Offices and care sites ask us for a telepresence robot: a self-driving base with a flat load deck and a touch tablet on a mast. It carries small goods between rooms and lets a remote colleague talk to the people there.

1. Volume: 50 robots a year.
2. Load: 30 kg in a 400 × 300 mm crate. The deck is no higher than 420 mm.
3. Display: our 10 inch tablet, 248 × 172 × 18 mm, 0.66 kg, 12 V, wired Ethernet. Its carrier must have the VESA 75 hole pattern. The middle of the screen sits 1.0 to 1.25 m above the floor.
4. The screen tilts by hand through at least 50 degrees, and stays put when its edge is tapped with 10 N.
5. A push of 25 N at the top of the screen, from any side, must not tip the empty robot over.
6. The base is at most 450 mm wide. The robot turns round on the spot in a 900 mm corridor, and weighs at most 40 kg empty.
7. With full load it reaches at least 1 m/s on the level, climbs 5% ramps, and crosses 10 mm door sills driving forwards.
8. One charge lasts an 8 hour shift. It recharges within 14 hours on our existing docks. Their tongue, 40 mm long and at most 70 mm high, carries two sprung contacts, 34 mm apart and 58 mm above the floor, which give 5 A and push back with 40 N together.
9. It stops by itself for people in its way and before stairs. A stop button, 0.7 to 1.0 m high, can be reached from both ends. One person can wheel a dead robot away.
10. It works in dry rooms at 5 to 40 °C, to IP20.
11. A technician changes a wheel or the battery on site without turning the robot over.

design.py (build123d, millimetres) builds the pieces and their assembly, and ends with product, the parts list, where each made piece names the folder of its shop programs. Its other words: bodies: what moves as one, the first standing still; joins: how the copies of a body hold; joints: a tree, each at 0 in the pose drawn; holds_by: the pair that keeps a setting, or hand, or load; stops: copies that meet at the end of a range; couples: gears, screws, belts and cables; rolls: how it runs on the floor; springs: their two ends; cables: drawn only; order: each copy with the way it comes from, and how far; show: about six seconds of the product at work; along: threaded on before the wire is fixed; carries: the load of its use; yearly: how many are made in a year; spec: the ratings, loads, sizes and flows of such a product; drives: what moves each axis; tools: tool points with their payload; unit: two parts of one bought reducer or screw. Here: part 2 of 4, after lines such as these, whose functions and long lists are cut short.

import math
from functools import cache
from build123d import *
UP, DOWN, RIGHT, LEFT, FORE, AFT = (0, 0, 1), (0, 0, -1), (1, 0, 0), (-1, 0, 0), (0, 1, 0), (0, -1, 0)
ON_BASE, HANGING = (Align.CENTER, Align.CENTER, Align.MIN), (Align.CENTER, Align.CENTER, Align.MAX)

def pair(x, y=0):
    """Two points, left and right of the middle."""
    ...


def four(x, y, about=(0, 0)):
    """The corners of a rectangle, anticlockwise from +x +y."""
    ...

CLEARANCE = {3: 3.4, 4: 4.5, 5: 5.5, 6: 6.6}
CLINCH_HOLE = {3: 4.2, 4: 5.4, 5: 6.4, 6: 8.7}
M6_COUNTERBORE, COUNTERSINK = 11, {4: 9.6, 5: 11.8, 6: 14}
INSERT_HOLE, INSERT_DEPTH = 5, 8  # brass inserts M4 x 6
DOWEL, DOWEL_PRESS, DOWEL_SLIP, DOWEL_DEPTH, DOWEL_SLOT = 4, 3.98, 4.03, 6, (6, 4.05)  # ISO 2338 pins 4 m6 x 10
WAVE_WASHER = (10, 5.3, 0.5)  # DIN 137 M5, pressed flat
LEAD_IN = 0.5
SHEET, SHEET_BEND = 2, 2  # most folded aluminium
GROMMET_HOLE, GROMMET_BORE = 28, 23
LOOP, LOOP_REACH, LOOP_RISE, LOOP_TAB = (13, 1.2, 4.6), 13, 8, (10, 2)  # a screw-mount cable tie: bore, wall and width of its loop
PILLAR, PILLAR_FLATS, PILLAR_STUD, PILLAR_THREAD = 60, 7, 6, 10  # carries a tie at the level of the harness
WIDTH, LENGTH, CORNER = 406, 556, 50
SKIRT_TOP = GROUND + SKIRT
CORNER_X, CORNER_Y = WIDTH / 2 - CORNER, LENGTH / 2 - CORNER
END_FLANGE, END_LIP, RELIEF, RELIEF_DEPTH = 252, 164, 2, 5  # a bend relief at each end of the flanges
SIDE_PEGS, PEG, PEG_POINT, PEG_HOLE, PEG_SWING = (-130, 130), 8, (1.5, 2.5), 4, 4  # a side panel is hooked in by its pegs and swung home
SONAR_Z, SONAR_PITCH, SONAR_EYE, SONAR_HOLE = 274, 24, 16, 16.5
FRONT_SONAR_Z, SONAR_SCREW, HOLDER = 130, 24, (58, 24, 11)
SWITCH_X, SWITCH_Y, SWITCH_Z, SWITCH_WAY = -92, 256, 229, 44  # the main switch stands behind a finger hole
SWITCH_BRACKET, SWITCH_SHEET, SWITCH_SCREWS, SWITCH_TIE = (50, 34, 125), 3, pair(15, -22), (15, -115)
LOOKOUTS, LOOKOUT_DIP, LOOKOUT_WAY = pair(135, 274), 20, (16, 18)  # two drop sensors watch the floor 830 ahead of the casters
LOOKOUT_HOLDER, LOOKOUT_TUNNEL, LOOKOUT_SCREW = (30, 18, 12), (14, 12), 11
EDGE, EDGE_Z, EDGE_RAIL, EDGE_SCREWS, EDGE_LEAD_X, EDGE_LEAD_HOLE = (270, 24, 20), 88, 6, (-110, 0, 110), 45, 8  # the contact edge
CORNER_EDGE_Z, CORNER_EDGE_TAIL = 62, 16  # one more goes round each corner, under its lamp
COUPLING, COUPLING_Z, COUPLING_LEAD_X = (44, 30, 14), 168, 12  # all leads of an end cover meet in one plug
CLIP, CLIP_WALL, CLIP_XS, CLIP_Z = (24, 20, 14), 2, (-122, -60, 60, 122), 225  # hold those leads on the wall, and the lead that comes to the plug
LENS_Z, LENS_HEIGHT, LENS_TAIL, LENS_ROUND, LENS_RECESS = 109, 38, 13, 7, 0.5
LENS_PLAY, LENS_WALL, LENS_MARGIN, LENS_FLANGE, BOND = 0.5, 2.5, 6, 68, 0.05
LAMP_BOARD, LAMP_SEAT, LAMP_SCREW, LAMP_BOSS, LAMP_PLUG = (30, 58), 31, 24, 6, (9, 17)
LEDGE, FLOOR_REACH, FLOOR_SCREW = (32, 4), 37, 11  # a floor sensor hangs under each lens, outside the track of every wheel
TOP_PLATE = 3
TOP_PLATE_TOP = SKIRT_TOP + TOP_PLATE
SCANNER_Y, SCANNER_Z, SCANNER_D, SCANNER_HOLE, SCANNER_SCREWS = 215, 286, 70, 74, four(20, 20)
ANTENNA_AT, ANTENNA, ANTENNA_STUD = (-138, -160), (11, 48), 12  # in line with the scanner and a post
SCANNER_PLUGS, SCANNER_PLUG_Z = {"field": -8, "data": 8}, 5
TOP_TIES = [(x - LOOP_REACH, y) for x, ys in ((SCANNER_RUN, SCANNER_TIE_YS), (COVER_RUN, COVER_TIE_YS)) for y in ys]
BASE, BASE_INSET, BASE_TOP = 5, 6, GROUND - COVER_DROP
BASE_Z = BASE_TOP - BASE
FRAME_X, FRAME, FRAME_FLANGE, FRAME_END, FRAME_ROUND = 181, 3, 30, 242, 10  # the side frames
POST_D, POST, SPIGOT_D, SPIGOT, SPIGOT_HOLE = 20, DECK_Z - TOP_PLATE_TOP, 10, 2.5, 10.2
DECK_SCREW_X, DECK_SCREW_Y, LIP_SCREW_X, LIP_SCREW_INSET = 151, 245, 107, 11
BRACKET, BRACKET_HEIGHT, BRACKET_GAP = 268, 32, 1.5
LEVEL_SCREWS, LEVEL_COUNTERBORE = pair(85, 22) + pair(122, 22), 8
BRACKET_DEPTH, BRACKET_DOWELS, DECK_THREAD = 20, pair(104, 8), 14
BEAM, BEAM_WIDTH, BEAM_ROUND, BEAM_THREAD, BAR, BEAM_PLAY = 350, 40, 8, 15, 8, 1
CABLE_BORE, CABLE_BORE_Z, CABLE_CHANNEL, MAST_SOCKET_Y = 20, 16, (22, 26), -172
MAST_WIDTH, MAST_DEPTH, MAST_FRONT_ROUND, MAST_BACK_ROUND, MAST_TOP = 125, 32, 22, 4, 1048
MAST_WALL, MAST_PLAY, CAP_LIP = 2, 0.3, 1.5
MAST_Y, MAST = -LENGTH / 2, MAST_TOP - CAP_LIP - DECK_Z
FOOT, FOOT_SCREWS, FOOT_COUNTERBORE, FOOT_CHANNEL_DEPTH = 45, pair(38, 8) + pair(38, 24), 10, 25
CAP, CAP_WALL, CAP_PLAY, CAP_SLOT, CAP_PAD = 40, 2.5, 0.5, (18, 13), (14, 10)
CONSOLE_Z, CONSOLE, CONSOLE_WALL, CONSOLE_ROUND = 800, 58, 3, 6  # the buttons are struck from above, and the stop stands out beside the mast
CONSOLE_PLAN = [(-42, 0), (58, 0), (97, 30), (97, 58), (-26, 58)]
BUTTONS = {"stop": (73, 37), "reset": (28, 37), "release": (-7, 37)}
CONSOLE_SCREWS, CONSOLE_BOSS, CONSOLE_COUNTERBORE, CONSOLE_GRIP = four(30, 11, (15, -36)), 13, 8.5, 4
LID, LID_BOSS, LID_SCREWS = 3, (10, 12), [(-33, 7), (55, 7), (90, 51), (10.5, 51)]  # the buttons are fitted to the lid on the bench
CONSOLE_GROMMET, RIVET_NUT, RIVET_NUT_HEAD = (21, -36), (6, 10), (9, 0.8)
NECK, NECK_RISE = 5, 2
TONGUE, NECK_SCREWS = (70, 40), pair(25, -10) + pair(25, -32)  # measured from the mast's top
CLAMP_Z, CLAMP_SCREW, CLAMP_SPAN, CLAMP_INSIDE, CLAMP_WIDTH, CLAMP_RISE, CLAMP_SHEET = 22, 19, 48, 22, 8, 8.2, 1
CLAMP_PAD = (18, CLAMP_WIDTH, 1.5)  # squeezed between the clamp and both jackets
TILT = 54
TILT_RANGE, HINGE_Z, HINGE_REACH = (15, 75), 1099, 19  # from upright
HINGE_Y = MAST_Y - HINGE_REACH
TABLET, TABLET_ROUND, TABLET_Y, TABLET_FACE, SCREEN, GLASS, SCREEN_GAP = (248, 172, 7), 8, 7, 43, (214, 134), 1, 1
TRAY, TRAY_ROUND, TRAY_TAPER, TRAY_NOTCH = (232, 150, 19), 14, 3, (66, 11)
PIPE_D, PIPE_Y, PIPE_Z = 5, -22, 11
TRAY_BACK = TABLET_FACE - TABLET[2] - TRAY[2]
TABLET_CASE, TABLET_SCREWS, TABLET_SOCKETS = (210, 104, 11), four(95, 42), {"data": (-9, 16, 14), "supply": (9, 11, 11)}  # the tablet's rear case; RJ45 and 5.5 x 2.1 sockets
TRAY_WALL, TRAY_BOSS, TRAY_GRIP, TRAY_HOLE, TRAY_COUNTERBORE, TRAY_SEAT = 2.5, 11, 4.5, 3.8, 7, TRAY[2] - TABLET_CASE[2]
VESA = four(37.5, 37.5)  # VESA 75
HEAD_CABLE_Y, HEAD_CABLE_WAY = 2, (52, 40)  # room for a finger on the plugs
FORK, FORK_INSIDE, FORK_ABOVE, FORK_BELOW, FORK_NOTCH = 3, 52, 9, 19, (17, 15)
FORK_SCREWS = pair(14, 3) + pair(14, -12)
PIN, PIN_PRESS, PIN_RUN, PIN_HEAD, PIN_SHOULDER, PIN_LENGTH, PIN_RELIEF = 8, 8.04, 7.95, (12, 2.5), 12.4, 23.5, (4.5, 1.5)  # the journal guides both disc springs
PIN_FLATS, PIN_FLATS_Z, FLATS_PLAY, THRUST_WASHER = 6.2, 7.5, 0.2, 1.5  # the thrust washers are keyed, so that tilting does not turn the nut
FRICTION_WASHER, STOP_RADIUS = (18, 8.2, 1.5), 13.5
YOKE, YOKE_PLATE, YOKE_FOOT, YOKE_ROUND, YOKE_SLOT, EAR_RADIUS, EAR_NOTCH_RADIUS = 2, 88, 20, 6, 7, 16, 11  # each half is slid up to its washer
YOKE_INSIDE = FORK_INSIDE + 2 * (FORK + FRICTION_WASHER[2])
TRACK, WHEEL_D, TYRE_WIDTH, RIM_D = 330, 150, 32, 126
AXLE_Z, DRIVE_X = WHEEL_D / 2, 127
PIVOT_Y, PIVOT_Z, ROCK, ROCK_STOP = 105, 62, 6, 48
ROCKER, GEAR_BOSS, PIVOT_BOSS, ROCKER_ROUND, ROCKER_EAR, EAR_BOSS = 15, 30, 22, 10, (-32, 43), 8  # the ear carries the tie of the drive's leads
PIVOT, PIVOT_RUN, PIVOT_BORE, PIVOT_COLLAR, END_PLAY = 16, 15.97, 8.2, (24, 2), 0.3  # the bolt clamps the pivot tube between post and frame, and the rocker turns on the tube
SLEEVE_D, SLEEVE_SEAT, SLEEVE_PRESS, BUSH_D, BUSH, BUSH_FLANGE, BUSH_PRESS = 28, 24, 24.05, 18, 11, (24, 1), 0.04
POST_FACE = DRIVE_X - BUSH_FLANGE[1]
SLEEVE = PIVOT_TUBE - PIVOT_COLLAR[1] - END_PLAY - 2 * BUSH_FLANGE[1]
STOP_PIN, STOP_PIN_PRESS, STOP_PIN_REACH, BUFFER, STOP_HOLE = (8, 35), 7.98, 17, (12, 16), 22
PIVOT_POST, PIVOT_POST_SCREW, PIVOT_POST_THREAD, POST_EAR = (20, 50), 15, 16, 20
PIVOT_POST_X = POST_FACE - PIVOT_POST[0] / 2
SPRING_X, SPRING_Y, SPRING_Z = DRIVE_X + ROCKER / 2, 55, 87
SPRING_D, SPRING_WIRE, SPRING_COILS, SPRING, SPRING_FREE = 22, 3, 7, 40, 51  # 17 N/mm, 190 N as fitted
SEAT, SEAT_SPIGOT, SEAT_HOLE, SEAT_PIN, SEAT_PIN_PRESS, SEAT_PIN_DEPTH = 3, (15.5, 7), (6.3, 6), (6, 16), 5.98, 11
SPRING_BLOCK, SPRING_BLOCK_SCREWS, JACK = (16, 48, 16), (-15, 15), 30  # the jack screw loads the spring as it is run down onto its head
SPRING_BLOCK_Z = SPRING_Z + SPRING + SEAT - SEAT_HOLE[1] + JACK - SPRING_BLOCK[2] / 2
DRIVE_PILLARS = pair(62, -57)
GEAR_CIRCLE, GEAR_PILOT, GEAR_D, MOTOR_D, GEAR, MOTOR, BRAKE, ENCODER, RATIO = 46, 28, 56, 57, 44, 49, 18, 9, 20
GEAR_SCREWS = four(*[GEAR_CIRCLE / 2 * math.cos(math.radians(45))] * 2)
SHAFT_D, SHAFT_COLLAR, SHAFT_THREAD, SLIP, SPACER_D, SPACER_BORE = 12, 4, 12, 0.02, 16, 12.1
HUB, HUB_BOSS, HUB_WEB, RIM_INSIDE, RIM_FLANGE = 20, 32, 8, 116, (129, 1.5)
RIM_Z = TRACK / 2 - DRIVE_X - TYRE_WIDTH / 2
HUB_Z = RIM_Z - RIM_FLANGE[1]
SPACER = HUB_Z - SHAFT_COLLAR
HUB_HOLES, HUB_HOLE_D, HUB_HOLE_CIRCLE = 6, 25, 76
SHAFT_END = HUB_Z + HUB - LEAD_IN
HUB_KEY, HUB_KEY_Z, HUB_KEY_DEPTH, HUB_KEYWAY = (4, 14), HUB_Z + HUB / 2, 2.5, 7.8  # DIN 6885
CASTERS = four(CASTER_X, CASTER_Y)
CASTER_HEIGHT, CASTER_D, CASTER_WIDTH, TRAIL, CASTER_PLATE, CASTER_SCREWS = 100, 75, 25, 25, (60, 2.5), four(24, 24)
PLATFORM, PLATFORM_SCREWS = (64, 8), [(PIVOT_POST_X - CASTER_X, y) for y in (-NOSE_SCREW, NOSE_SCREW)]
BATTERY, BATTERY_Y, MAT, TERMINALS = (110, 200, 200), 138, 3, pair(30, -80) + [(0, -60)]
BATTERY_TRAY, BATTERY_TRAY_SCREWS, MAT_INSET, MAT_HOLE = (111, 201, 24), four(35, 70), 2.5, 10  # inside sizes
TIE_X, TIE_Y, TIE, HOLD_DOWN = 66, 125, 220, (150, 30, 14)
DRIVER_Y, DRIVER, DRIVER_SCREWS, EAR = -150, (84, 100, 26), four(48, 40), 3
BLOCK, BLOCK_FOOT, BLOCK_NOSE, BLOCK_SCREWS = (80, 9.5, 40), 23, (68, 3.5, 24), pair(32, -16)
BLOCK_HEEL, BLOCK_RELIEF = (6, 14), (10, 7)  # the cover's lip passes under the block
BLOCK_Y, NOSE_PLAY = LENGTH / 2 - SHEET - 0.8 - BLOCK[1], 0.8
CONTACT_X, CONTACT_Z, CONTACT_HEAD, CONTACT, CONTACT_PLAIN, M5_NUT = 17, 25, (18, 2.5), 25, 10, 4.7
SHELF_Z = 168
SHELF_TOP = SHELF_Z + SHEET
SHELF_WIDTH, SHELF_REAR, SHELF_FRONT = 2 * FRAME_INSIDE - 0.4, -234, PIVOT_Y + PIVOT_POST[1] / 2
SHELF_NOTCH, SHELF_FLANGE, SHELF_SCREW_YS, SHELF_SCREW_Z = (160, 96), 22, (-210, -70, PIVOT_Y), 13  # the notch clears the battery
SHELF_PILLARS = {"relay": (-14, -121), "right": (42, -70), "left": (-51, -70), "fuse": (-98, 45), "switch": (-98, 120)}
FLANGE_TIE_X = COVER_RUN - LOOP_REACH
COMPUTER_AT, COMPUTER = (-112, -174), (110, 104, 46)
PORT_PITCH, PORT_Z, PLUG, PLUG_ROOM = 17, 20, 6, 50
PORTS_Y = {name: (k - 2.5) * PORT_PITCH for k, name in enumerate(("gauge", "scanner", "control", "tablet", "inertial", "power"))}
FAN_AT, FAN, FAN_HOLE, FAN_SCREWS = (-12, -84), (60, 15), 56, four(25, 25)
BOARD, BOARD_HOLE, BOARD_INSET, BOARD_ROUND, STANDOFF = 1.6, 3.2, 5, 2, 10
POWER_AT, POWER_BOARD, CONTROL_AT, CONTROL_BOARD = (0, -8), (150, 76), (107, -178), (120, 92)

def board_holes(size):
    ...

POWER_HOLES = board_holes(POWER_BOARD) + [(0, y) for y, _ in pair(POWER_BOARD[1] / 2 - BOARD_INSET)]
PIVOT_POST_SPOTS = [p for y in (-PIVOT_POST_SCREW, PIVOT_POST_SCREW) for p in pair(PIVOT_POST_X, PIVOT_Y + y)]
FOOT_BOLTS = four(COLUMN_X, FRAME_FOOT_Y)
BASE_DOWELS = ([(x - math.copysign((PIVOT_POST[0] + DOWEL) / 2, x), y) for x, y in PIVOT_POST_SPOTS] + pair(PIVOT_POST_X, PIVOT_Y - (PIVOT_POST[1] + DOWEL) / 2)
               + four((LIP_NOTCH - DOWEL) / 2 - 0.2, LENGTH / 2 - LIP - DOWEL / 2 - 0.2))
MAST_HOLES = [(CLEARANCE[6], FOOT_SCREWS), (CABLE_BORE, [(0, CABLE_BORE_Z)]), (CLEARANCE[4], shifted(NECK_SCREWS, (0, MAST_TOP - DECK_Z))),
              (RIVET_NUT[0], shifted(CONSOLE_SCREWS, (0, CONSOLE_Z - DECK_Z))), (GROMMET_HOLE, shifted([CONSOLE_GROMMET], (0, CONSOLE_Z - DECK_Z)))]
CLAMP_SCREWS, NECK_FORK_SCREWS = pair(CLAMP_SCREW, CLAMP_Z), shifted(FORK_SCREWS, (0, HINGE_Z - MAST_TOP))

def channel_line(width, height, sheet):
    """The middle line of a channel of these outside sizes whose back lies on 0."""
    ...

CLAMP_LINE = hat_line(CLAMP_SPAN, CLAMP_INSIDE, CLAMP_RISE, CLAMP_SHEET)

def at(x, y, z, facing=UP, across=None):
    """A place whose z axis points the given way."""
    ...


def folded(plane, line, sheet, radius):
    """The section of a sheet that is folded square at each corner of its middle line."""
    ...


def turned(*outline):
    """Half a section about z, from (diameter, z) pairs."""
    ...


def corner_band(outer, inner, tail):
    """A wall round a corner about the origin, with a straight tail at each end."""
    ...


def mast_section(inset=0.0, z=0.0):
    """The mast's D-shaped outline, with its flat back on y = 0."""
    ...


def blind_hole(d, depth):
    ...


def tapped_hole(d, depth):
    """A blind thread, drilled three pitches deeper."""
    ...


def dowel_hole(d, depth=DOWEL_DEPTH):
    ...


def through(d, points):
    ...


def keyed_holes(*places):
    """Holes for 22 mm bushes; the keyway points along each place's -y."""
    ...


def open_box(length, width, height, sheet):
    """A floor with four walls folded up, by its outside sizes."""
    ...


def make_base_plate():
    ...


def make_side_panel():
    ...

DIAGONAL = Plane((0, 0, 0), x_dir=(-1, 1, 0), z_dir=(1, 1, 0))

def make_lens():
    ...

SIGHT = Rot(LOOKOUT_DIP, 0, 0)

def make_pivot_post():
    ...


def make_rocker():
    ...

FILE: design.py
def make_spring_seat():
    (spigot, height), (hole, depth), c = SEAT_SPIGOT, SEAT_HOLE, 2 * LEAD_IN
    with BuildPart() as seat:
        revolve(turned((hole, -SEAT), (SPRING_D, -SEAT), (SPRING_D, 0), (spigot, 0), (spigot, height - c), (spigot - 2 * c, height), (0, height), (0, depth - SEAT), (hole, depth - SEAT)), Axis.Z)
    return seat.part


def make_spring_block():
    with BuildPart() as block:
        Box(*SPRING_BLOCK, align=(Align.MIN, Align.CENTER, Align.CENTER))
        through(6, [(SPRING_X - POST_FACE, 0)] + [at(0, y, 0, RIGHT) for y in SPRING_BLOCK_SCREWS])
    return block.part


def make_pivot_sleeve():
    c = LEAD_IN
    with BuildPart() as sleeve:
        revolve(turned((BUSH_D + 2 * c, 0), (SLEEVE_PRESS - 2 * c, 0), (SLEEVE_PRESS, c), (SLEEVE_PRESS, ROCKER), (SLEEVE_D, ROCKER), (SLEEVE_D, SLEEVE - c), (SLEEVE_D - 2 * c, SLEEVE),
                       (BUSH_D + 2 * c, SLEEVE), (BUSH_D, SLEEVE - c), (BUSH_D, c)), Axis.Z)
    return sleeve.part


def make_bearing_spacer():
    return make_ring(SPACER_D, SPACER_BORE, SPACER)


def make_wheel_hub():
    front, c = RIM_Z + TYRE_WIDTH, LEAD_IN
    with BuildPart() as hub:
        revolve(turned((SHAFT_D + 2 * c, HUB_Z), (RIM_FLANGE[0], HUB_Z), (RIM_FLANGE[0], RIM_Z), (RIM_D, RIM_Z),
                       (RIM_D, front - 2 * c), (RIM_D - 4 * c, front), (RIM_INSIDE, front), (RIM_INSIDE, HUB_Z + HUB_WEB), (HUB_BOSS, HUB_Z + HUB_WEB),
                       (HUB_BOSS, HUB_Z + HUB), (SHAFT_D, HUB_Z + HUB), (SHAFT_D, HUB_Z + c)), Axis.Z)
        with PolarLocations(HUB_HOLE_CIRCLE / 2, HUB_HOLES):
            Hole(HUB_HOLE_D / 2)
        Box(HUB_KEYWAY, HUB_KEY[0], front, align=(Align.MIN, Align.CENTER, Align.MIN), mode=Mode.SUBTRACT)
    return hub.part


def make_caster_platform():
    with BuildPart() as platform:
        with BuildSketch():
            RectangleRounded(PLATFORM[0], PLATFORM[0], BEAM_ROUND)
        extrude(amount=PLATFORM[1])
        through(5, CASTER_SCREWS)
        with Locations(*(at(x, y, 0, DOWN) for x, y in PLATFORM_SCREWS)):
            CounterSinkHole(CLEARANCE[6] / 2, COUNTERSINK[6] / 2, counter_sink_angle=90)
    return platform.part


# Battery and charging

def make_battery_tray():
    width, length, height = BATTERY_TRAY
    with BuildPart() as tray:
        add(open_box(width + 2 * SHEET, length + 2 * SHEET, height, SHEET))
        through(CLEARANCE[4], BATTERY_TRAY_SCREWS)
    return tray.part


def make_battery_mat():
    with BuildPart() as mat:
        with BuildSketch():
            RectangleRounded(BATTERY_TRAY[0] - 2 * MAT_INSET, BATTERY_TRAY[1] - 2 * MAT_INSET, MAT)
        extrude(amount=MAT)
        through(MAT_HOLE, BATTERY_TRAY_SCREWS)
    return mat.part


def make_battery_clamp():
    with BuildPart() as clamp:
        extrude(folded(Plane.YZ, channel_line(*HOLD_DOWN[1:], SHEET), SHEET, SHEET_BEND), HOLD_DOWN[0] / 2, both=True)
        through(CLEARANCE[5], pair(TIE_X))
    return clamp.part


def make_charging_block():
    with BuildPart() as block:
        Box(*BLOCK, align=(Align.CENTER, Align.MIN, Align.MIN))
        Box(BLOCK[0], BLOCK_FOOT, EAR, align=(Align.CENTER, Align.MAX, Align.MIN))
        Box(BLOCK[0], *BLOCK_HEEL, align=(Align.CENTER, Align.MAX, Align.MIN))
        with Locations((0, BLOCK[1])):
            Box(BLOCK[0], *BLOCK_RELIEF, align=(Align.CENTER, Align.MAX, Align.MIN), mode=Mode.SUBTRACT)
        with BuildSketch(at(0, BLOCK[1], CONTACT_Z, FORE)):
            RectangleRounded(BLOCK_NOSE[0], BLOCK_NOSE[2], EAR)
        extrude(amount=BLOCK_NOSE[1])
        through(CLEARANCE[5], [at(x, 0, z, FORE) for x, z in pair(CONTACT_X, CONTACT_Z)])
        through(CLEARANCE[4], BLOCK_SCREWS)
    return block.part


def make_charging_contact():
    d, height, c = *CONTACT_HEAD, LEAD_IN
    with BuildPart() as contact:
        revolve(turned((0, -CONTACT), (5 - 2 * c, -CONTACT), (5, c - CONTACT), (5, 0), (d, 0), (d, height - c), (d - 2 * c, height), (0, height)), Axis.Z)
    return contact.part


# Mast; its pieces have the mast's back on y = 0

def make_mast():
    with BuildPart() as mast:
        extrude(mast_section(), MAST)
        extrude(mast_section(MAST_WALL), MAST, mode=Mode.SUBTRACT)
        for d, spots in MAST_HOLES:
            with Locations(*(at(x, 0, z, FORE) for x, z in spots)):
                blind_hole(d, MAST_WALL)
    return mast.part


def make_mast_bracket():
    with BuildPart() as bracket:
        Box(BRACKET, BRACKET_DEPTH, BRACKET_HEIGHT, align=(Align.CENTER, Align.MIN, Align.MIN))
        with Locations(*(at(x, 0, z, AFT) for x, z in LEVEL_SCREWS)):
            CounterBoreHole(CLEARANCE[6] / 2, M6_COUNTERBORE / 2, LEVEL_COUNTERBORE)
        with Locations(*(at(x, BRACKET_DEPTH, z, FORE) for x, z in FOOT_SCREWS)):
            CounterBoreHole(CLEARANCE[6] / 2, M6_COUNTERBORE / 2, FOOT_COUNTERBORE)
        hole, slot = (at(x, BRACKET_DEPTH, z, FORE) for x, z in BRACKET_DOWELS)
        with Locations(hole):
            dowel_hole(DOWEL_SLIP)
        with BuildSketch(slot):
            SlotOverall(*DOWEL_SLOT)
        extrude(amount=-DOWEL_DEPTH, mode=Mode.SUBTRACT)
        with Locations(*(at(x, y, BRACKET_HEIGHT) for x, y in pair(LIP_SCREW_X, LIP_SCREW_INSET))):
            tapped_hole(4, DECK_THREAD)
        through(CABLE_BORE, [at(0, 0, CABLE_BORE_Z, AFT)])
    return bracket.part


def make_mast_foot():
    with BuildPart() as foot:
        extrude(mast_section(MAST_WALL + MAST_PLAY), FOOT)
        chamfer(foot.edges().group_by(Axis.Z)[-1], 2 * LEAD_IN)
        back = -MAST_WALL - MAST_PLAY
        with BuildSketch(at(0, back, CABLE_BORE_Z + FOOT / 2, FORE)):
            SlotCenterToCenter(FOOT, CABLE_BORE, rotation=90)
        extrude(amount=-FOOT_CHANNEL_DEPTH, mode=Mode.SUBTRACT)
        with Locations(*(at(x, back, z, FORE) for x, z in FOOT_SCREWS)):
            tapped_hole(6, BEAM_THREAD)
    return foot.part


def make_mast_cap():
    inset = MAST_WALL + CAP_PLAY
    with BuildPart() as cap:
        extrude(mast_section(), -CAP_LIP)
        extrude(mast_section(inset), -CAP)
        extrude(mast_section(inset + CAP_WALL, -CAP_LIP - CAP_WALL), -CAP, mode=Mode.SUBTRACT)
        # Two pads lie on the mast's back wall, where the neck screws clamp it
        with Locations(*((x, -MAST_WALL, 0) for x, _ in NECK_SCREWS[:2])):
            Box(*CAP_PAD, CAP, align=(Align.CENTER, Align.MAX, Align.MAX))
        with Locations(*(at(x, -MAST_WALL, z, FORE) for x, z in NECK_SCREWS)):
            blind_hole(INSERT_HOLE, INSERT_DEPTH)
        Box(*CAP_SLOT, CAP, align=(Align.CENTER, Align.MAX, Align.MAX), mode=Mode.SUBTRACT)
    return cap.part


def console_plan():
    with BuildSketch(Plane.XY.offset(-LID)) as plan:
        Polygon(*CONSOLE_PLAN, align=None)
        fillet([v for v in plan.vertices() if v.Y > 0], CONSOLE_ROUND)
    return plan.sketch


def make_button_console():
    with BuildPart() as console:
        extrude(console_plan(), LID - CONSOLE)
        offset(amount=-CONSOLE_WALL, openings=[console.faces().sort_by(Axis.Y)[0], console.faces().sort_by(Axis.Z)[-1]], kind=Kind.INTERSECTION)
        depth = CONSOLE_PLAN[-1][1]
        with Locations(*(at(x, depth, z, FORE) for x, z in CONSOLE_SCREWS)):
            Cylinder(CONSOLE_BOSS / 2, depth - RIVET_NUT_HEAD[1], align=HANGING)
            CounterBoreHole(CLEARANCE[4] / 2, CONSOLE_COUNTERBORE / 2, depth - RIVET_NUT_HEAD[1] - CONSOLE_GRIP)
        with Locations(*(at(x, y, -LID) for x, y in LID_SCREWS)):
            Cylinder(LID_BOSS[0] / 2, LID_BOSS[1], align=HANGING)
            blind_hole(INSERT_HOLE, INSERT_DEPTH)
    return console.part


def make_console_lid():
    with BuildPart() as lid:
        extrude(console_plan(), LID)
        keyed_holes(*BUTTONS.values())
        through(CLEARANCE[4], LID_SCREWS)
    return lid.part


def make_neck_plate():
    with BuildPart() as plate:
        with BuildSketch() as outline:
            with Locations((0, NECK_RISE)):
                Circle(MAST_WIDTH / 2)
            Rectangle(MAST_WIDTH, MAST_WIDTH, align=(Align.CENTER, Align.MAX), mode=Mode.SUBTRACT)
            Rectangle(*TONGUE, align=(Align.CENTER, Align.MAX))
            fillet([v for v in outline.vertices() if abs(v.X) == TONGUE[0] / 2], NECK)
        extrude(amount=NECK)
        through(CLEARANCE[4], NECK_SCREWS + NECK_FORK_SCREWS)
        through(3, CLAMP_SCREWS)
    return plate.part


def make_cable_clamp():
    with BuildPart() as clamp:
        extrude(folded(Plane.XZ, CLAMP_LINE, CLAMP_SHEET, CLAMP_SHEET), CLAMP_WIDTH / 2, both=True)
        with BuildSketch():
            SlotOverall(CLAMP_SPAN, CLAMP_WIDTH)
        extrude(amount=2 * CLAMP_RISE, mode=Mode.INTERSECT)
        through(CLEARANCE[3], pair(CLAMP_SCREW))
    return clamp.part


# Head

def make_hinge_fork():
    with BuildPart() as fork:
        line = channel_line(FORK_INSIDE + 2 * FORK, HINGE_REACH + FORK_ABOVE, FORK)
        extrude(folded(Plane.XZ.offset(FORK_BELOW), line, FORK, FORK), FORK_ABOVE + FORK_BELOW, dir=FORE)
        fillet(fork.edges().filter_by(Axis.X).group_by(Axis.Z)[-1], YOKE_ROUND)
        with BuildSketch():
            with Locations((0, -FORK_BELOW)):
                RectangleRounded(FORK_NOTCH[0], 2 * FORK_NOTCH[1], FORK)
        extrude(amount=FORK, mode=Mode.SUBTRACT)
        through(4, FORK_SCREWS)
        through(PIN, [at(0, 0, HINGE_REACH, RIGHT)])
        through(DOWEL_PRESS, [at(0, -STOP_RADIUS, HINGE_REACH, RIGHT)])
    return fork.part


def make_right_yoke():
    inside, setback = YOKE_INSIDE / 2, 2 * YOKE
    with BuildPart() as yoke:
        line = [(inside + YOKE / 2, -EAR_RADIUS), (inside + YOKE / 2, TRAY_BACK - YOKE / 2), (inside + YOKE_FOOT, TRAY_BACK - YOKE / 2)]
        extrude(folded(Plane.XZ, line, YOKE, YOKE), EAR_RADIUS, both=True)
        # A round ear; the ends of the notch meet the stop pin at the ends of the tilt
        with BuildSketch(Plane.YZ):
            Rectangle(2 * EAR_RADIUS, TRAY_BACK, align=(Align.CENTER, Align.MIN))
            Circle(EAR_RADIUS)
            Polygon((0, 0), *(Vector(-2 * EAR_RADIUS, 0).rotate(Axis.Z, a) for a in TILT_RANGE), align=None, mode=Mode.SUBTRACT)
            for angle in TILT_RANGE:
                Rectangle(2 * EAR_RADIUS, DOWEL, rotation=angle, align=(Align.MAX, Align.CENTER), mode=Mode.SUBTRACT)
            Circle(EAR_NOTCH_RADIUS)
            Circle(PIN / 2, mode=Mode.SUBTRACT)
        extrude(amount=YOKE_PLATE, mode=Mode.INTERSECT)
        with BuildSketch(Plane.XY.offset(TRAY_BACK)):
            with Locations((inside + YOKE_FOOT / 2, TABLET_Y)):
                RectangleRounded(YOKE_FOOT, YOKE_PLATE, YOKE_ROUND)
            with Locations((inside, 0)):
                Rectangle(2 * setback + YOKE, 2 * (EAR_RADIUS + RELIEF), mode=Mode.SUBTRACT)
            with Locations(*((x, y + TABLET_Y) for x, y in VESA if x > 0)):
                SlotOverall(YOKE_SLOT, CLEARANCE[4], mode=Mode.SUBTRACT)
        extrude(amount=-YOKE)
    return yoke.part


def make_left_yoke():
    with BuildPart() as yoke:
        mirror(make_right_yoke(), Plane.YZ)
    return yoke.part


def make_hinge_pin():
    (head, height), (neck, relief), c = PIN_HEAD, PIN_RELIEF, LEAD_IN
    with BuildPart() as pin:
        revolve(turned((0, -height), (head, -height), (head, 0), (PIN_PRESS, 0), (PIN_PRESS, FORK - c), (PIN_RUN, FORK), (PIN_RUN, PIN_SHOULDER - 0.3), (PIN_RUN - 0.6, PIN_SHOULDER),
                       (neck, PIN_SHOULDER), (neck, PIN_SHOULDER + relief), (6, PIN_SHOULDER + relief), (6, PIN_LENGTH - c), (6 - 2 * c, PIN_LENGTH), (0, PIN_LENGTH)), Axis.Z)
        with Locations(*((x, y, PIN_FLATS_Z) for y, x in pair((PIN_FLATS + PIN) / 2))):
            Box(PIN, PIN, PIN_LENGTH, align=ON_BASE, mode=Mode.SUBTRACT)
    return pin.part


def make_thrust_washer():
    outside, bore, _ = FRICTION_WASHER
    with BuildPart() as washer:
        Cylinder(outside / 2, THRUST_WASHER, align=ON_BASE)
        with BuildSketch():
            Circle(bore / 2)
            Rectangle(bore, PIN_FLATS + FLATS_PLAY, mode=Mode.INTERSECT)
        extrude(amount=THRUST_WASHER, mode=Mode.SUBTRACT)
    return washer.part


def make_friction_washer():
    return make_ring(*FRICTION_WASHER)


def tray_outline(inset, z):
    """The tray's section at height z, with the notch in its lower edge."""
    shrink = inset + TRAY_TAPER * (1 - z / TRAY[2])
    with BuildSketch(Plane.XY.offset(z)) as outline:
        RectangleRounded(TRAY[0] - 2 * shrink, TRAY[1] - 2 * shrink, TRAY_ROUND - shrink)
        with Locations((0, -TRAY[1] / 2)):
            Rectangle(TRAY_NOTCH[0] + 2 * shrink, 2 * (TRAY_NOTCH[1] + shrink), mode=Mode.SUBTRACT)
    return outline.sketch


def make_tablet_tray():
    with BuildPart() as tray:
        loft([tray_outline(0, 0), tray_outline(0, TRAY[2])], ruled=True)
        loft([tray_outline(TRAY_WALL, TRAY_WALL), tray_outline(TRAY_WALL, TRAY[2])], ruled=True, mode=Mode.SUBTRACT)
        with Locations(*VESA, *TABLET_SCREWS):
            Cylinder(TRAY_BOSS / 2, TRAY_SEAT, align=ON_BASE)
        with Locations(*(at(x, y, 0, DOWN) for x, y in VESA)):
            blind_hole(INSERT_HOLE, INSERT_DEPTH)
        with Locations(*(at(x, y, 0, DOWN) for x, y in TABLET_SCREWS)):
            CounterBoreHole(TRAY_HOLE / 2, TRAY_COUNTERBORE / 2, TRAY_SEAT - TRAY_GRIP)
        with BuildSketch(at(0, HEAD_CABLE_Y - TABLET_Y, 0)):
            RectangleRounded(*HEAD_CABLE_WAY, YOKE_ROUND)
        extrude(amount=TRAY_WALL, mode=Mode.SUBTRACT)
        with Locations(at(-TRAY[0] / 2, PIPE_Y, PIPE_Z, LEFT)):
            blind_hole(PIPE_D + 2 * BOND, TRAY_BOSS)
    return tray.part


# Circuit boards

def bare_board(size, holes, d=BOARD_HOLE):
    with BuildPart() as board:
        with BuildSketch():
            RectangleRounded(*size, BOARD_ROUND)
        extrude(amount=BOARD)
        through(d, holes)
    return board.part


def make_power_board():
    return bare_board(POWER_BOARD, POWER_HOLES)


def make_control_board():
    return bare_board(CONTROL_BOARD, board_holes(CONTROL_BOARD))


def make_lamp_board():
    return bare_board(LAMP_BOARD, [(0, -LAMP_SCREW), (0, LAMP_SCREW)], 2.4)


# Bought units, to their catalogue sizes

MOTOR_END, BRAKE_END = -GEAR - MOTOR, -GEAR - MOTOR - BRAKE
DRIVE_PLUGS = {"motor": (MOTOR_D / 2, MOTOR_END + MOTOR / 2), "brake": (25, BRAKE_END + BRAKE / 2), "encoder": (19, BRAKE_END - ENCODER / 2)}  # radius and z of each socket
DRIVER_PLUGS_X, DRIVER_PLUG_Z = {"motor": 34, "encoder": 11}, 15

def drive_socket(name, size):
    radius, z = DRIVE_PLUGS[name]
    with Locations(at(0, radius - 2, z, FORE)):
        Box(size, size, PLUG + 2, align=ON_BASE)


def make_gearbox_case():
    with BuildPart() as case:
        revolve(turned((44, -GEAR), (GEAR_D, -GEAR), (GEAR_D, 0), (GEAR_PILOT - SLIP, 0), (GEAR_PILOT - SLIP, 2.9), (24.1, 2.9), (24.1, -6), (36.1, -6), (36.1, -14), (24.1, -14), (24.1, -20), (44, -20)), Axis.Z)
        with Locations(*GEAR_SCREWS):
            blind_hole(4, 13)
    return case.part


def make_gearbox_output():
    shaft, c = SHAFT_D - SLIP, LEAD_IN
    with BuildPart() as output:
        revolve(turned((0, -31), (42, -31), (42, -20.2), (24, -20.2), (24, -13.95), (36, -13.95), (36, -6.05), (24, -6.05), (24, 2.5), (17, 2.5), (17, SHAFT_COLLAR),
                       (shaft, SHAFT_COLLAR), (shaft, SHAFT_END - c), (shaft - 2 * c, SHAFT_END), (0, SHAFT_END)), Axis.Z)
        with Locations((0, 0, -31)):
            with PolarLocations(12.9, 3):
                Cylinder(8.7, 11, align=HANGING)
        with BuildSketch(at(SHAFT_D / 2 - HUB_KEY_DEPTH, 0, HUB_KEY_Z, RIGHT, UP)):
            SlotOverall(*HUB_KEY[::-1])
        extrude(amount=HUB_KEY[0], mode=Mode.SUBTRACT)
        with Locations((0, 0, SHAFT_END)):
            tapped_hole(5, SHAFT_THREAD)
    return output.part


def make_motor_stator():
    with BuildPart() as stator:
        revolve(turned((8.1, MOTOR_END), (MOTOR_D, MOTOR_END), (MOTOR_D, -GEAR), (8.1, -GEAR), (8.1, -GEAR - 6), (33, -GEAR - 6), (33, MOTOR_END + 6), (8.1, MOTOR_END + 6)), Axis.Z)
        drive_socket("motor", 14)
    return stator.part


def make_motor_rotor():
    with BuildPart() as rotor:
        with Locations((0, 0, -32)):
            Cylinder(4, 85, align=HANGING)
        for d, z, length in ((32, MOTOR_END + 6.5, MOTOR - 13), (40, MOTOR_END - 6, 2), (24, BRAKE_END - 4, 1)):  # magnets, brake disc, code disc
            with Locations((0, 0, z)):
                Cylinder(d / 2, length, align=ON_BASE)
    return rotor.part


def make_motor_brake():
    with BuildPart() as brake:
        revolve(turned((9, BRAKE_END), (50, BRAKE_END), (50, MOTOR_END), (9, MOTOR_END), (9, MOTOR_END - 3.8), (42, MOTOR_END - 3.8), (42, MOTOR_END - 6.2), (9, MOTOR_END - 6.2)), Axis.Z)
        drive_socket("brake", 8)
    return brake.part


def make_motor_encoder():
    with BuildPart() as encoder:
        revolve(turned((0, BRAKE_END - ENCODER), (38, BRAKE_END - ENCODER), (38, BRAKE_END), (30, BRAKE_END), (30, BRAKE_END - 7), (0, BRAKE_END - 7)), Axis.Z)
        drive_socket("encoder", 8)
    return encoder.part


def make_tyre():
    with BuildPart() as tyre:
        add(make_ring(WHEEL_D, RIM_D + 2 * BOND, TYRE_WIDTH))
        fillet(tyre.edges().filter_by(GeomType.CIRCLE).group_by(SortBy.RADIUS)[-1], 5)
    return tyre.part


def make_pivot_bush():
    with BuildPart() as bush:
        revolve(turned((PIVOT + 0.05, -BUSH), (BUSH_D + BUSH_PRESS, -BUSH), (BUSH_D + BUSH_PRESS, 0), (BUSH_FLANGE[0], 0), BUSH_FLANGE, (PIVOT + 0.05, BUSH_FLANGE[1])), Axis.Z)
    return bush.part


def make_caster_plate():
    with BuildPart() as plate:
        with BuildSketch(Plane.XY.offset(CASTER_HEIGHT)):
            RectangleRounded(CASTER_PLATE[0], CASTER_PLATE[0], 5)
        extrude(amount=-CASTER_PLATE[1])
        revolve(turned((0, 84), (20, 84), (20, 85.9), (10, 85.9), (10, 91.1), (42, 91.1), (42, CASTER_HEIGHT), (0, CASTER_HEIGHT)), Axis.Z)
        through(CLEARANCE[5], [(x, y, CASTER_HEIGHT) for x, y in CASTER_SCREWS])
    return plate.part


def make_caster_fork():
    with BuildPart() as fork:
        with BuildSketch(Plane.YZ):
            Polygon((16, 86), (-16, 86), (-TRAIL - 7, CASTER_D / 2 + 3), (-TRAIL + 6, CASTER_D / 2 - 5), align=None)
            with Locations((-TRAIL, CASTER_D / 2)):
                Circle(8)
        extrude(amount=CASTER_WIDTH / 2 + 2.5, both=True)
        Box(CASTER_WIDTH + 1, 200, 200, mode=Mode.SUBTRACT)
        revolve(turned((10.1, 86), (46, 86), (46, 91), (10.1, 91)), Axis.Z)
        with Locations(at(0, -TRAIL, CASTER_D / 2, RIGHT)):
            Cylinder(4, CASTER_WIDTH + 9)
    return fork.part


def make_caster_wheel():
    with BuildPart() as wheel:
        Cylinder(CASTER_D / 2, CASTER_WIDTH)
        fillet(wheel.edges().filter_by(GeomType.CIRCLE), 5)
        Hole(4.05)
    return wheel.part


def make_battery():
    with BuildPart() as battery:
        Box(*BATTERY, align=ON_BASE)
        fillet(battery.edges(), 4)
        with Locations(*((x, y, BATTERY[2]) for x, y in TERMINALS)):
            Cylinder(7, PLUG, align=ON_BASE)
    return battery.part


def eared_unit(body, screws, terminals=()):
    """A case on a foot with two or four screw holes, and its terminals on top."""
    reach = [2 * max(abs(p[k]) for p in screws) + 12 for k in (0, 1)]
    with BuildPart() as unit:
        Box(*reach, EAR, align=ON_BASE)
        if len(body) == 2:
            Cylinder(body[0] / 2, body[1], align=ON_BASE)
        else:
            Box(*body, align=ON_BASE)
        through(CLEARANCE[4], screws)
        for x, y in terminals:
            with Locations((x, y, body[-1])):
                Cylinder(4, PLUG, align=ON_BASE)
    return unit.part


RELAY_TERMINALS = {"coil 2": (0, -16), "coil 1": (0, 0), "speed": (24, -16), "control": (24, 0), "scanner": (12, 16)}
CONTACTOR_TERMINALS = {"front": (0, 9), "rear": (0, -9), "coil": (-11, 0)}
FUSE_TERMINALS = {"in": (0, -10), "out": (0, 10)}
DRIVER_TERMINALS = {"plus": (34, 36), "minus": (16, 36), "control": (-10, 20), "speed": (-10, 0), "shunt": (0, -38)}  # plug-in terminals


def make_motor_driver():
    with BuildPart() as driver:
        add(eared_unit(DRIVER, DRIVER_SCREWS, DRIVER_TERMINALS.values()))
        with Locations(*(at(side * x, DRIVER[1] / 2, DRIVER_PLUG_Z, FORE) for x in DRIVER_PLUGS_X.values() for side in (-1, 1))):
            Box(10, 10, PLUG, align=ON_BASE)
    return driver.part


def make_computer():
    with BuildPart() as computer:
        Box(*COMPUTER, align=ON_BASE)
        with Locations((0, 0, COMPUTER[2])):
            with GridLocations(8, 0, 13, 1):
                Box(5, COMPUTER[1], 8, align=HANGING, mode=Mode.SUBTRACT)
        with Locations(*(at(COMPUTER[0] / 2, y, PORT_Z, RIGHT) for y in PORTS_Y.values())):
            Box(14, 9, PLUG, align=ON_BASE)
        with Locations(*(at(x, y, 0, DOWN) for x, y in VESA)):
            blind_hole(4, 8)
    return computer.part


def make_fan():
    with BuildPart() as fan:
        with BuildSketch():
            RectangleRounded(FAN[0], FAN[0], 4)
            Circle(FAN_HOLE / 2, mode=Mode.SUBTRACT)
            Circle(13)
        extrude(amount=FAN[1])
        with PolarLocations(0, 4):
            Box(FAN_HOLE / 2 + 1, 3, 2, align=(Align.MIN, Align.CENTER, Align.MIN))
        with Locations((0, 0, 8.5)):
            with PolarLocations(19.5, 7):
                Box(15, 11, 1, rotation=(40, 0, 0))
        through(CLEARANCE[4], FAN_SCREWS)
    return fan.part


def make_scanner():
    with BuildPart() as scanner:
        revolve(turned((0, 0), (SCANNER_D, 0), (SCANNER_D, 20), (66, 22), (62, 39), (56, 41), (0, 41)), Axis.Z)
        with Locations(*(at(x, PLUG - SCANNER_D / 2, SCANNER_PLUG_Z, AFT) for x in SCANNER_PLUGS.values())):
            Box(12, 7, 2 * PLUG, align=ON_BASE)
        with Locations(*(at(x, y, 0, DOWN) for x, y in SCANNER_SCREWS)):
            blind_hole(3, 6)
    return scanner.part


def make_antenna():
    with BuildPart() as antenna:
        Cylinder(ANTENNA[0] / 2, ANTENNA[1], align=ON_BASE)
        fillet(antenna.edges().group_by(Axis.Z)[-1], 4)
        Cylinder(3, ANTENNA_STUD, align=HANGING)
    return antenna.part


def make_sonar():
    with BuildPart() as sonar:
        with Locations((0, 0, HOLDER[2])):
            Box(54, 20, BOARD, align=ON_BASE)
            Box(10, 6, BOARD + PLUG, align=ON_BASE)
            with Locations(*pair(SONAR_PITCH / 2)):
                Cylinder(SONAR_EYE / 2, HOLDER[2] + 1.5, align=HANGING)
        with Locations(*(at(x, y, -1.5, DOWN) for x, y in pair(SONAR_PITCH / 2))):
            blind_hole(13, 1)
        through(2.4, pair(SONAR_SCREW))
    return sonar.part


def make_floor_sensor():
    with BuildPart() as sensor:
        Box(30, 12, 2.5, align=ON_BASE)
        Box(14, 12, 12, align=ON_BASE)
        through(2.4, pair(FLOOR_SCREW))
    return sensor.part


def make_lookout_sensor():
    with BuildPart() as sensor:
        Box(28, 14, BOARD, align=ON_BASE)
        Box(10, 6, BOARD + PLUG, align=ON_BASE)
        Box(6, 3, 2, align=HANGING)
        through(2.4, pair(LOOKOUT_SCREW))
    return sensor.part


def make_contact_edge():
    length, height, depth = EDGE
    with BuildPart() as edge:
        Box(length, height, depth, align=ON_BASE)
        fillet(edge.edges().filter_by(Axis.X).group_by(Axis.Z)[-1], height / 2 - 1)
        with Locations((EDGE_LEAD_X, 0)):
            Cylinder(EDGE_LEAD_HOLE / 2 - 0.3, SHEET + 2, align=HANGING)
        with Locations(*(at(x, 0, 0, DOWN) for x in EDGE_SCREWS)):
            blind_hole(4, EDGE_RAIL + 1)
    return edge.part


def make_corner_edge():
    _, height, depth = EDGE
    with BuildPart() as edge:
        extrude(corner_band(CORNER + depth, CORNER + BOND, CORNER_EDGE_TAIL), height / 2, both=True)
        fillet([e for e in edge.edges() if abs(e.center().Z) > 1 and math.hypot(e.center().X, e.center().Y) > CORNER + depth - 1], height / 3)
        with Locations(at(-CORNER_EDGE_TAIL / 2, CORNER + 1, 0, FORE)):
            Cylinder(EDGE_LEAD_HOLE / 2 - 0.3, SHEET + 3, align=HANGING)
    return edge.part


def make_cover_plug():
    with BuildPart() as plug:
        Box(*COUPLING, align=ON_BASE)
        fillet(plug.edges().filter_by(Axis.Z), 2)
    return plug.part


SOCKET_DEPTH, PLUG_REACH = 20, 24
BUSH_LUG = (3, 12.7, 2.5)  # lies in the keyway of the panel


def bush_lug(z):
    with Locations((0, 0, z)):
        Box(*BUSH_LUG, align=(Align.CENTER, Align.MAX, Align.MAX))


def make_mast_socket():
    with BuildPart() as socket:
        revolve(turned((0, -SOCKET_DEPTH), (19, -SOCKET_DEPTH), (19, -10), (22, -10), (22, 0), (28, 0), (28, 3), (23, 3), (23, 15), (0, 15)), Axis.Z)
        bush_lug(0)
    return socket.part


def make_mast_plug():
    outlet = POST + CABLE_BORE_Z
    with BuildPart() as plug:
        revolve(turned((23, 3), (27, 3), (27, 20), (25, 22), (25, outlet + 8), (19, outlet + 11), (0, outlet + 11), (0, 15.5), (23, 15.5)), Axis.Z)
        with Locations(at(0, 0, outlet, AFT)):
            Cylinder(10.5, PLUG_REACH, align=ON_BASE)
    return plug.part


def make_tablet():
    with BuildPart() as tablet:
        with BuildSketch():
            RectangleRounded(*TABLET[:2], TABLET_ROUND)
        extrude(amount=TABLET[2])
        fillet(tablet.edges().group_by(Axis.Z)[-1] + tablet.edges().group_by(Axis.Z)[0], 1.5)
        with Locations((0, 0, TABLET[2])):
            Box(*SCREEN, GLASS, align=HANGING, mode=Mode.SUBTRACT)
        with BuildSketch():
            RectangleRounded(*TABLET_CASE[:2], YOKE_ROUND)
        extrude(amount=-TABLET_CASE[2])
        for x, width, height in TABLET_SOCKETS.values():
            with Locations((x, HEAD_CABLE_Y - TABLET_Y, -TABLET_CASE[2])):
                Box(width, height, 3, align=HANGING)
        with Locations(*(at(x, y, -TABLET_CASE[2], DOWN) for x, y in TABLET_SCREWS)):
            blind_hole(3, 7)
    return tablet.part


def make_screen():
    with BuildPart() as screen:
        Box(SCREEN[0] - 2 * SCREEN_GAP, SCREEN[1] - 2 * SCREEN_GAP, GLASS, align=HANGING)
    return screen.part


def make_stop_switch():
    with BuildPart() as switch:
        revolve(turned((0, -15), (22, -15), (22, 0), (32, 0), (32, 2), (26, 9), (0, 9)), Axis.Z)
        bush_lug(0)
    return switch.part


def make_stop_mushroom():
    with BuildPart() as mushroom:
        revolve(turned((0, 9), (16, 9), (16, 14), (34, 14), (34, 24), (0, 24)), Axis.Z)
        fillet(mushroom.edges().group_by(Axis.Z)[-1], 6)
    return mushroom.part


def make_push_button():
    with BuildPart() as button:
        revolve(turned((0, -15), (22, -15), (22, 0), (29, 0), (29, 4), (27, 6), (21, 6), (21, 5), (0, 5)), Axis.Z)
        bush_lug(0)
    return button.part


SWITCH_DEPTH, SWITCH_POLES = 32, {"battery": (-9, -9), "load": (9, -9), "dock": (9, 9), "charge": (-9, 9)}  # the upper pole parts the battery, the lower one the dock


def make_main_switch():
    with BuildPart() as switch:
        revolve(turned((0, -SWITCH_DEPTH), (38, -SWITCH_DEPTH), (38, -SWITCH_SHEET), (22, -SWITCH_SHEET), (22, 6), (0, 6)), Axis.Z)
        bush_lug(BUSH_LUG[2] - SWITCH_SHEET)
        Box(4, 18, 14, align=ON_BASE)
        with Locations(*((x, y, -SWITCH_DEPTH) for x, y in SWITCH_POLES.values())):
            Cylinder(4, PLUG, align=HANGING)
    return switch.part


def make_grommet():
    with BuildPart() as grommet:
        revolve(turned((GROMMET_BORE, -2), (32, -2), (32, 0), (GROMMET_HOLE, 0), (GROMMET_HOLE, SHEET), (32, SHEET), (32, SHEET + 2), (GROMMET_BORE, SHEET + 2)), Axis.Z)
    return grommet.part


def make_clamp_pad():
    with BuildPart() as pad:
        Box(*CLAMP_PAD, align=HANGING)
    return pad.part


def make_cable_clip():
    with BuildPart() as clip:
        Box(CLIP[0], CLIP[1] / 2, CLIP[2], align=HANGING)
        Box(CLIP[0] - 2 * CLIP_WALL, CLIP[1], CLIP[2] - CLIP_WALL, align=HANGING, mode=Mode.SUBTRACT)
        Box(*CLIP[:2], CLIP_WALL, align=HANGING)
    return clip.part


def make_cable_tie():
    bore, wall, width = LOOP
    with BuildPart() as tie:
        with BuildSketch():
            Circle(LOOP_TAB[0] / 2)
            Rectangle(LOOP_REACH, width, align=(Align.MIN, Align.CENTER))
            Circle(CLEARANCE[4] / 2, mode=Mode.SUBTRACT)
        extrude(amount=LOOP_TAB[1])
        with Locations(at(LOOP_REACH, 0, LOOP_RISE, FORE)):
            Cylinder(bore / 2 + wall, width)
            Cylinder(bore / 2, width, mode=Mode.SUBTRACT)
    return tie.part


def make_pillar():
    with BuildPart() as pillar:
        with BuildSketch():
            RegularPolygon(PILLAR_FLATS / 2, 6, major_radius=False)
        extrude(amount=PILLAR)
        Cylinder(2, PILLAR_STUD, align=HANGING)
        with Locations((0, 0, PILLAR)):
            blind_hole(4, PILLAR_THREAD)
    return pillar.part


LUG_REACH, LUG_TURN = 19, 25


def make_cable_lug():
    with BuildPart() as lug:
        with BuildSketch():
            Circle(5)
            Rectangle(5, 12, align=(Align.CENTER, Align.MIN))
            Circle(2.65, mode=Mode.SUBTRACT)
        extrude(amount=1)
        with Locations(at(0, LUG_REACH, 3, FORE)):
            Cylinder(2.8, 10, align=HANGING)
    return lug.part


# Standard parts

@cache
def make_ring(outside, bore, height):
    with BuildPart() as ring:
        Cylinder(outside / 2, height, align=ON_BASE)
        Hole(bore / 2)
    return ring.part


@cache
def make_pin(d, length, end=0.4):
    with BuildPart() as pin:
        Cylinder(d / 2, length, align=ON_BASE)
        chamfer(pin.edges().filter_by(GeomType.CIRCLE), end)
    return pin.part


def make_key(width, length):
    with BuildPart() as key:
        with BuildSketch():
            SlotOverall(length, width)
        extrude(amount=width)
    return key.part


SCREW_HEADS = {"cap": {4: (7, 4, 3), 5: (8.5, 5, 4), 6: (10, 6, 5), 8: (13, 8, 6)}, "button": {4: (7.6, 2.2, 2.5), 5: (9.5, 2.75, 3), 6: (10.5, 3.3, 4)},
               "countersunk": {4: (8.96, 2.48, 2.5), 5: (11.2, 3.1, 3), 6: (13.44, 3.72, 4)}, "pan": {2.2: (4.2, 1.8, 2), 3: (5.6, 2.4, 3)}}  # across, high, key


@cache
def make_screw(kind, d, length):
    across, high, key = SCREW_HEADS[kind][d]
    top, tip = 0 if kind == "countersunk" else high, (0.2 * d, 0.8 * d) if d < 3 else (0.8 * d, 0.1 * d)
    with BuildPart() as screw:
        with BuildSketch(Plane.XZ):
            with BuildLine():
                Polyline((0, top), (0, -length), (tip[0] / 2, -length), (d / 2, tip[1] - length), (d / 2, top - high))
                if kind == "countersunk":
                    Polyline((d / 2, -high), (across / 2, 0), (0, 0))
                elif kind == "cap":
                    Polyline((d / 2, 0), (across / 2, 0), (across / 2, 0.9 * high), (0.45 * across, high), (0, high))
                else:
                    rim, crown = (0.15 * high, 0.22 * across) if kind == "button" else (0.45 * high, 0.3 * across)
                    Polyline((d / 2, 0), (across / 2, 0), (across / 2, rim))
                    RadiusArc((across / 2, rim), (crown, high), -0.6 * across)
                    Line((crown, high), (0, high))
            make_face()
        revolve(axis=Axis.Z)
        with BuildSketch(Plane.XY.offset(top)):
            if kind == "pan":
                with PolarLocations(0, 2, angular_range=180):
                    Rectangle(key, key / 4)
            else:
                RegularPolygon(key / 2, 6, major_radius=False)
        extrude(amount=-0.55 * high, mode=Mode.SUBTRACT)
    return screw.part


@cache
def make_nut(d, flats, height, collar=0.0):
    with BuildPart() as nut:
        with BuildSketch():
            RegularPolygon(flats / 2, 6, major_radius=False)
        extrude(amount=height)
        if collar:
            Cylinder(0.46 * flats, height + collar, align=ON_BASE)
        Hole(d / 2)
    return nut.part


@cache
def make_clinch_nut(d):
    across, high = {4: (7.9, 2), 5: (8.7, 2), 6: (11, 4)}[d]
    with BuildPart() as nut:
        revolve(turned((d, -0.9), (CLINCH_HOLE[d], -0.9), (CLINCH_HOLE[d], 0), (across, 0), (across, high), (d, high)), Axis.Z)
    return nut.part


@cache
def make_turned(*outline):
    with BuildPart() as part:
        revolve(turned(*outline), Axis.Z)
    return part.part


# Places; of each pair of drive parts the first is on the right

OUTWARD = (RIGHT, LEFT)
DRIVES = [Rot(0, 0, turn) * at(DRIVE_X, 0, AXLE_Z, RIGHT) for turn in (0, 180)]
ROCKERS = [at(x, 0, AXLE_Z, RIGHT) for x in (DRIVE_X, -DRIVE_X - ROCKER)]
ROCKER_PIVOTS = [at(out[0] * DRIVE_X, PIVOT_Y, PIVOT_Z, out) for out in OUTWARD]
PIVOT_POSTS = [at(out[0] * PIVOT_POST_X - PIVOT_POST[0] / 2, PIVOT_Y, BASE_TOP, RIGHT) for out in OUTWARD]
SPRING_BLOCKS = [Pos(out[0] * POST_FACE, SPRING_Y, SPRING_BLOCK_Z) * Rot(0, 0, turn) for out, turn in zip(OUTWARD, (0, 180))]
SPRINGS = [(out[0] * SPRING_X, SPRING_Y) for out in OUTWARD]
PLATFORMS = [Pos(x, y, CASTER_HEIGHT) * Rot(0, 0, turn) for (x, y), turn in zip(CASTERS, (0, 180))]
FRAMES = [Rot(0, 0, turn) * Pos(0, -FRAME_X, 0) for turn in (90, 270)]
ENDS = [Rot(0, 0, turn) * Pos(0, -LENGTH / 2, 0) for turn in (0, 180)]
SIDES = [Rot(0, 0, turn) * Pos(0, -WIDTH / 2, 0) for turn in (90, 270)]
LENSES = [Pos(x, y, LENS_Z) * Rot(0, 0, 90 * k) for k, (x, y) in enumerate(four(CORNER_X, CORNER_Y))]
LAMPS = [lens * DIAGONAL.offset(LAMP_SEAT - BOARD).location for lens in LENSES]
FLOOR_SENSORS = [lens * Rot(0, 0, 45) * at(FLOOR_REACH, 0, -LENS_FLANGE / 2, DOWN, way) for lens, way in zip(LENSES, (FORE, AFT) * 2)]  # their leads point to the end walls
SONARS = [end * at(0, SHEET, z, FORE) for end, z in zip(ENDS, (SONAR_Z, FRONT_SONAR_Z))]
COUPLINGS = [end * at(0, SHEET, COUPLING_Z, FORE) for end in ENDS]
LOOKOUT_HOLDERS = [ENDS[1] * at(x, SHEET, z, FORE) for x, z in LOOKOUTS]
LOOKOUT_SEATS = [holder * SIGHT * Pos(0, 0, LOOKOUT_HOLDER[2]) for holder in LOOKOUT_HOLDERS]
EDGE_PLACE = ENDS[1] * at(0, 0, EDGE_Z, AFT)
CORNER_EDGES = [Pos(0, 0, CORNER_EDGE_Z - LENS_Z) * lens * way for lens, way in zip(LENSES, (Location(), at(0, 0, 0, DOWN, FORE)) * 2)]  # every other one is turned over, so that all leads enter through the end walls
CRADLE = at(0, SCANNER_Y, SKIRT_TOP, DOWN)
SWITCH, SWITCH_FOOT = at(SWITCH_X, SWITCH_Y, SWITCH_Z, FORE), Pos(SWITCH_X, SWITCH_Y, SKIRT_TOP)
CONSOLE_PLACE = Pos(0, MAST_Y, CONSOLE_Z)
MAST_SOCKET = Pos(0, MAST_SOCKET_Y, TOP_PLATE_TOP)
LUGS = [at(x, BLOCK_Y - WAVE_WASHER[2] - M5_NUT, BASE_TOP + CONTACT_Z, AFT, UP) * Rot(0, 0, turn) for x, turn in ((-CONTACT_X, 0), (CONTACT_X, -LUG_TURN))]  # point to the switch's side, under the battery's way out
PILLARS = {**{f"drive {n}": (*DRIVE_PILLARS[2 - n], BASE_TOP) for n in (1, 2)}, **{name: (x, y, SHELF_TOP) for name, (x, y) in SHELF_PILLARS.items()}}
PILLAR_LOOPS = {"drive 1": (UP, AFT), "drive 2": (UP, AFT), "relay": (UP, FORE), "right": (DOWN, LEFT), "left": (DOWN, RIGHT), "fuse": (UP, RIGHT), "switch": (UP, RIGHT)}  # how each tie lies on its pillar
WALL_TIES = {**{f"rocker {n}": at(out[0] * DRIVE_X, ROCKER_EAR[0], AXLE_Z + ROCKER_EAR[1], (-out[0], 0, 0), UP) for n, out in enumerate(OUTWARD, 1)},
             "flange": at(FLANGE_TIE_X, SHELF_REAR, SHELF_Z + SHELF_SCREW_Z, AFT), "bracket": SWITCH_FOOT * at(SWITCH_TIE[0], -SWITCH_SHEET, SWITCH_TIE[1], AFT),
             **{f"top {n}": at(x, y, SKIRT_TOP, DOWN) for n, (x, y) in enumerate(TOP_TIES, 1)}}
TIES = {**WALL_TIES, **{name: at(x, y, z + PILLAR + LOOP_TAB[1] * (PILLAR_LOOPS[name][0] == DOWN), *PILLAR_LOOPS[name]) for name, (x, y, z) in PILLARS.items()}}
TIE_NUTS = {name: TIES[name] * at(0, 0, -sheet, DOWN) for name, sheet in (("flange", SHEET), ("bracket", SWITCH_SHEET), *((f"top {n + 1}", TOP_PLATE) for n in range(len(TOP_TIES))))}
CLIPS = [end * place for end, side in zip(ENDS, (1, -1)) for place in (*(at(x, SHEET, COUPLING_Z, AFT, UP) for x in CLIP_XS), at(side * COUPLING_LEAD_X, SHEET, CLIP_Z, AFT))]
NECK_FACE = at(0, MAST_Y, MAST_TOP, AFT)
HEAD = Pos(0, HINGE_Y, HINGE_Z) * Rot(90 - TILT, 0, 0)
TRAY_PLACE = HEAD * Pos(0, TABLET_Y, TRAY_BACK)
PIVOTS = [at(side * FORK_INSIDE / 2, HINGE_Y, HINGE_Z, (side, 0, 0)) for side in (1, -1)]
OUTER_WASHER = FORK + FRICTION_WASHER[2] + YOKE
DISC_SPRING, NUT_WASHER = 1, (12, 6.4, 1.6)  # two discs in series, each 1.25 high when free: half a turn of the nut gives 400 N
PIVOT_STACK = OUTER_WASHER + FRICTION_WASHER[2] + THRUST_WASHER
SPRING_STACK = PIVOT_STACK + 2 * DISC_SPRING
PIPE = (TRAY[0] - TABLET_CASE[0]) / 2 - 1.5
BLOCK_FACE = BLOCK_Y + BLOCK[1] + BLOCK_NOSE[1]


def each(part, spots, z, facing=UP, on=Location()):
    """A copy at each spot of a level."""
    return [on * at(x, y, z, facing) * part for x, y in spots]


def upright_each(part, spots, y, z, facing):
    """A copy at each spot of an upright face."""
    return [at(x, y, z + up, facing) * part for x, up in spots]


def side_each(part, spots, x, inward=False):
    """A copy at each spot of the right side, then of the left."""
    return [at(side * x, y, z, (-side if inward else side, 0, 0)) * part for side in (1, -1) for y, z in spots]


if __name__ == "__main__":
    m4x8, m5x10, m6x16, m6x25 = make_screw("button", 4, 8), make_screw("button", 5, 10), make_screw("button", 6, 16), make_screw("cap", 6, 25)
    m3x6, tapping, dowel = make_screw("pan", 3, 6), make_screw("pan", 2.2, 6.5), make_pin(DOWEL, 10)
    m4_clinch, m5_clinch, m6_clinch = (make_clinch_nut(d) for d in (4, 5, 6))
    m5_nut, m5_locknut, panel_nut = make_nut(5, 8, M5_NUT), make_nut(5, 8, M5_NUT, 1.5), make_nut(22, 27, 4)
    insert = make_turned((4, -6), (INSERT_HOLE, -6), (INSERT_HOLE, 0), (4, 0))
    peg = make_turned((0, 0), (PEG_HOLE + 0.06, 0), (PEG_HOLE + 0.06, SHEET), (PEG_HOLE, SHEET), (PEG_HOLE, PEG - PEG_POINT[1]), (PEG_POINT[0], PEG), (0, PEG))
    rivet_nut = make_turned((4, -RIVET_NUT[1]), (RIVET_NUT[0], -RIVET_NUT[1]), (RIVET_NUT[0], 0), (RIVET_NUT_HEAD[0], 0), RIVET_NUT_HEAD, (4, RIVET_NUT_HEAD[1]))
    pivot_post, rocker, sleeve, platform, spacer, hub, tyre, bush = (make_pivot_post(), make_rocker(), make_pivot_sleeve(), make_caster_platform(), make_bearing_spacer(),
                                                                     make_wheel_hub(), make_tyre(), make_pivot_bush())
    lens, lamp_board, side_panel, seat, tie, pillar, clip = make_lens(), make_lamp_board(), make_side_panel(), make_spring_seat(), make_cable_tie(), make_pillar(), make_cable_clip()
    disc_spring = make_turned((8.2, DISC_SPRING - 0.7), (17, 0), (18, 0), (18, 0.7), (9.5, DISC_SPRING), (8.2, DISC_SPRING))
    assembly = Compound(children=[
        Pos(0, 0, BASE_Z) * make_base_plate(),  # Base plate-1
        *each(m6x16, PIVOT_POST_SPOTS + FOOT_BOLTS, BASE_Z, DOWN),  # Base screw
        *each(dowel, BASE_DOWELS, BASE_Z + 0.5),  # Frame dowel
        *[place * pivot_post for place in PIVOT_POSTS],  # Pivot post
        *side_each(make_pin(*STOP_PIN, 0.8), [(PIVOT_Y, PIVOT_Z + ROCK_STOP)], POST_FACE + STOP_PIN_REACH, inward=True),  # Rocker stop pin
        *side_each(make_ring(BUFFER[0], STOP_PIN[0] + BOND, BUFFER[1]), [(PIVOT_Y, PIVOT_Z + ROCK_STOP)], POST_FACE),  # Buffer
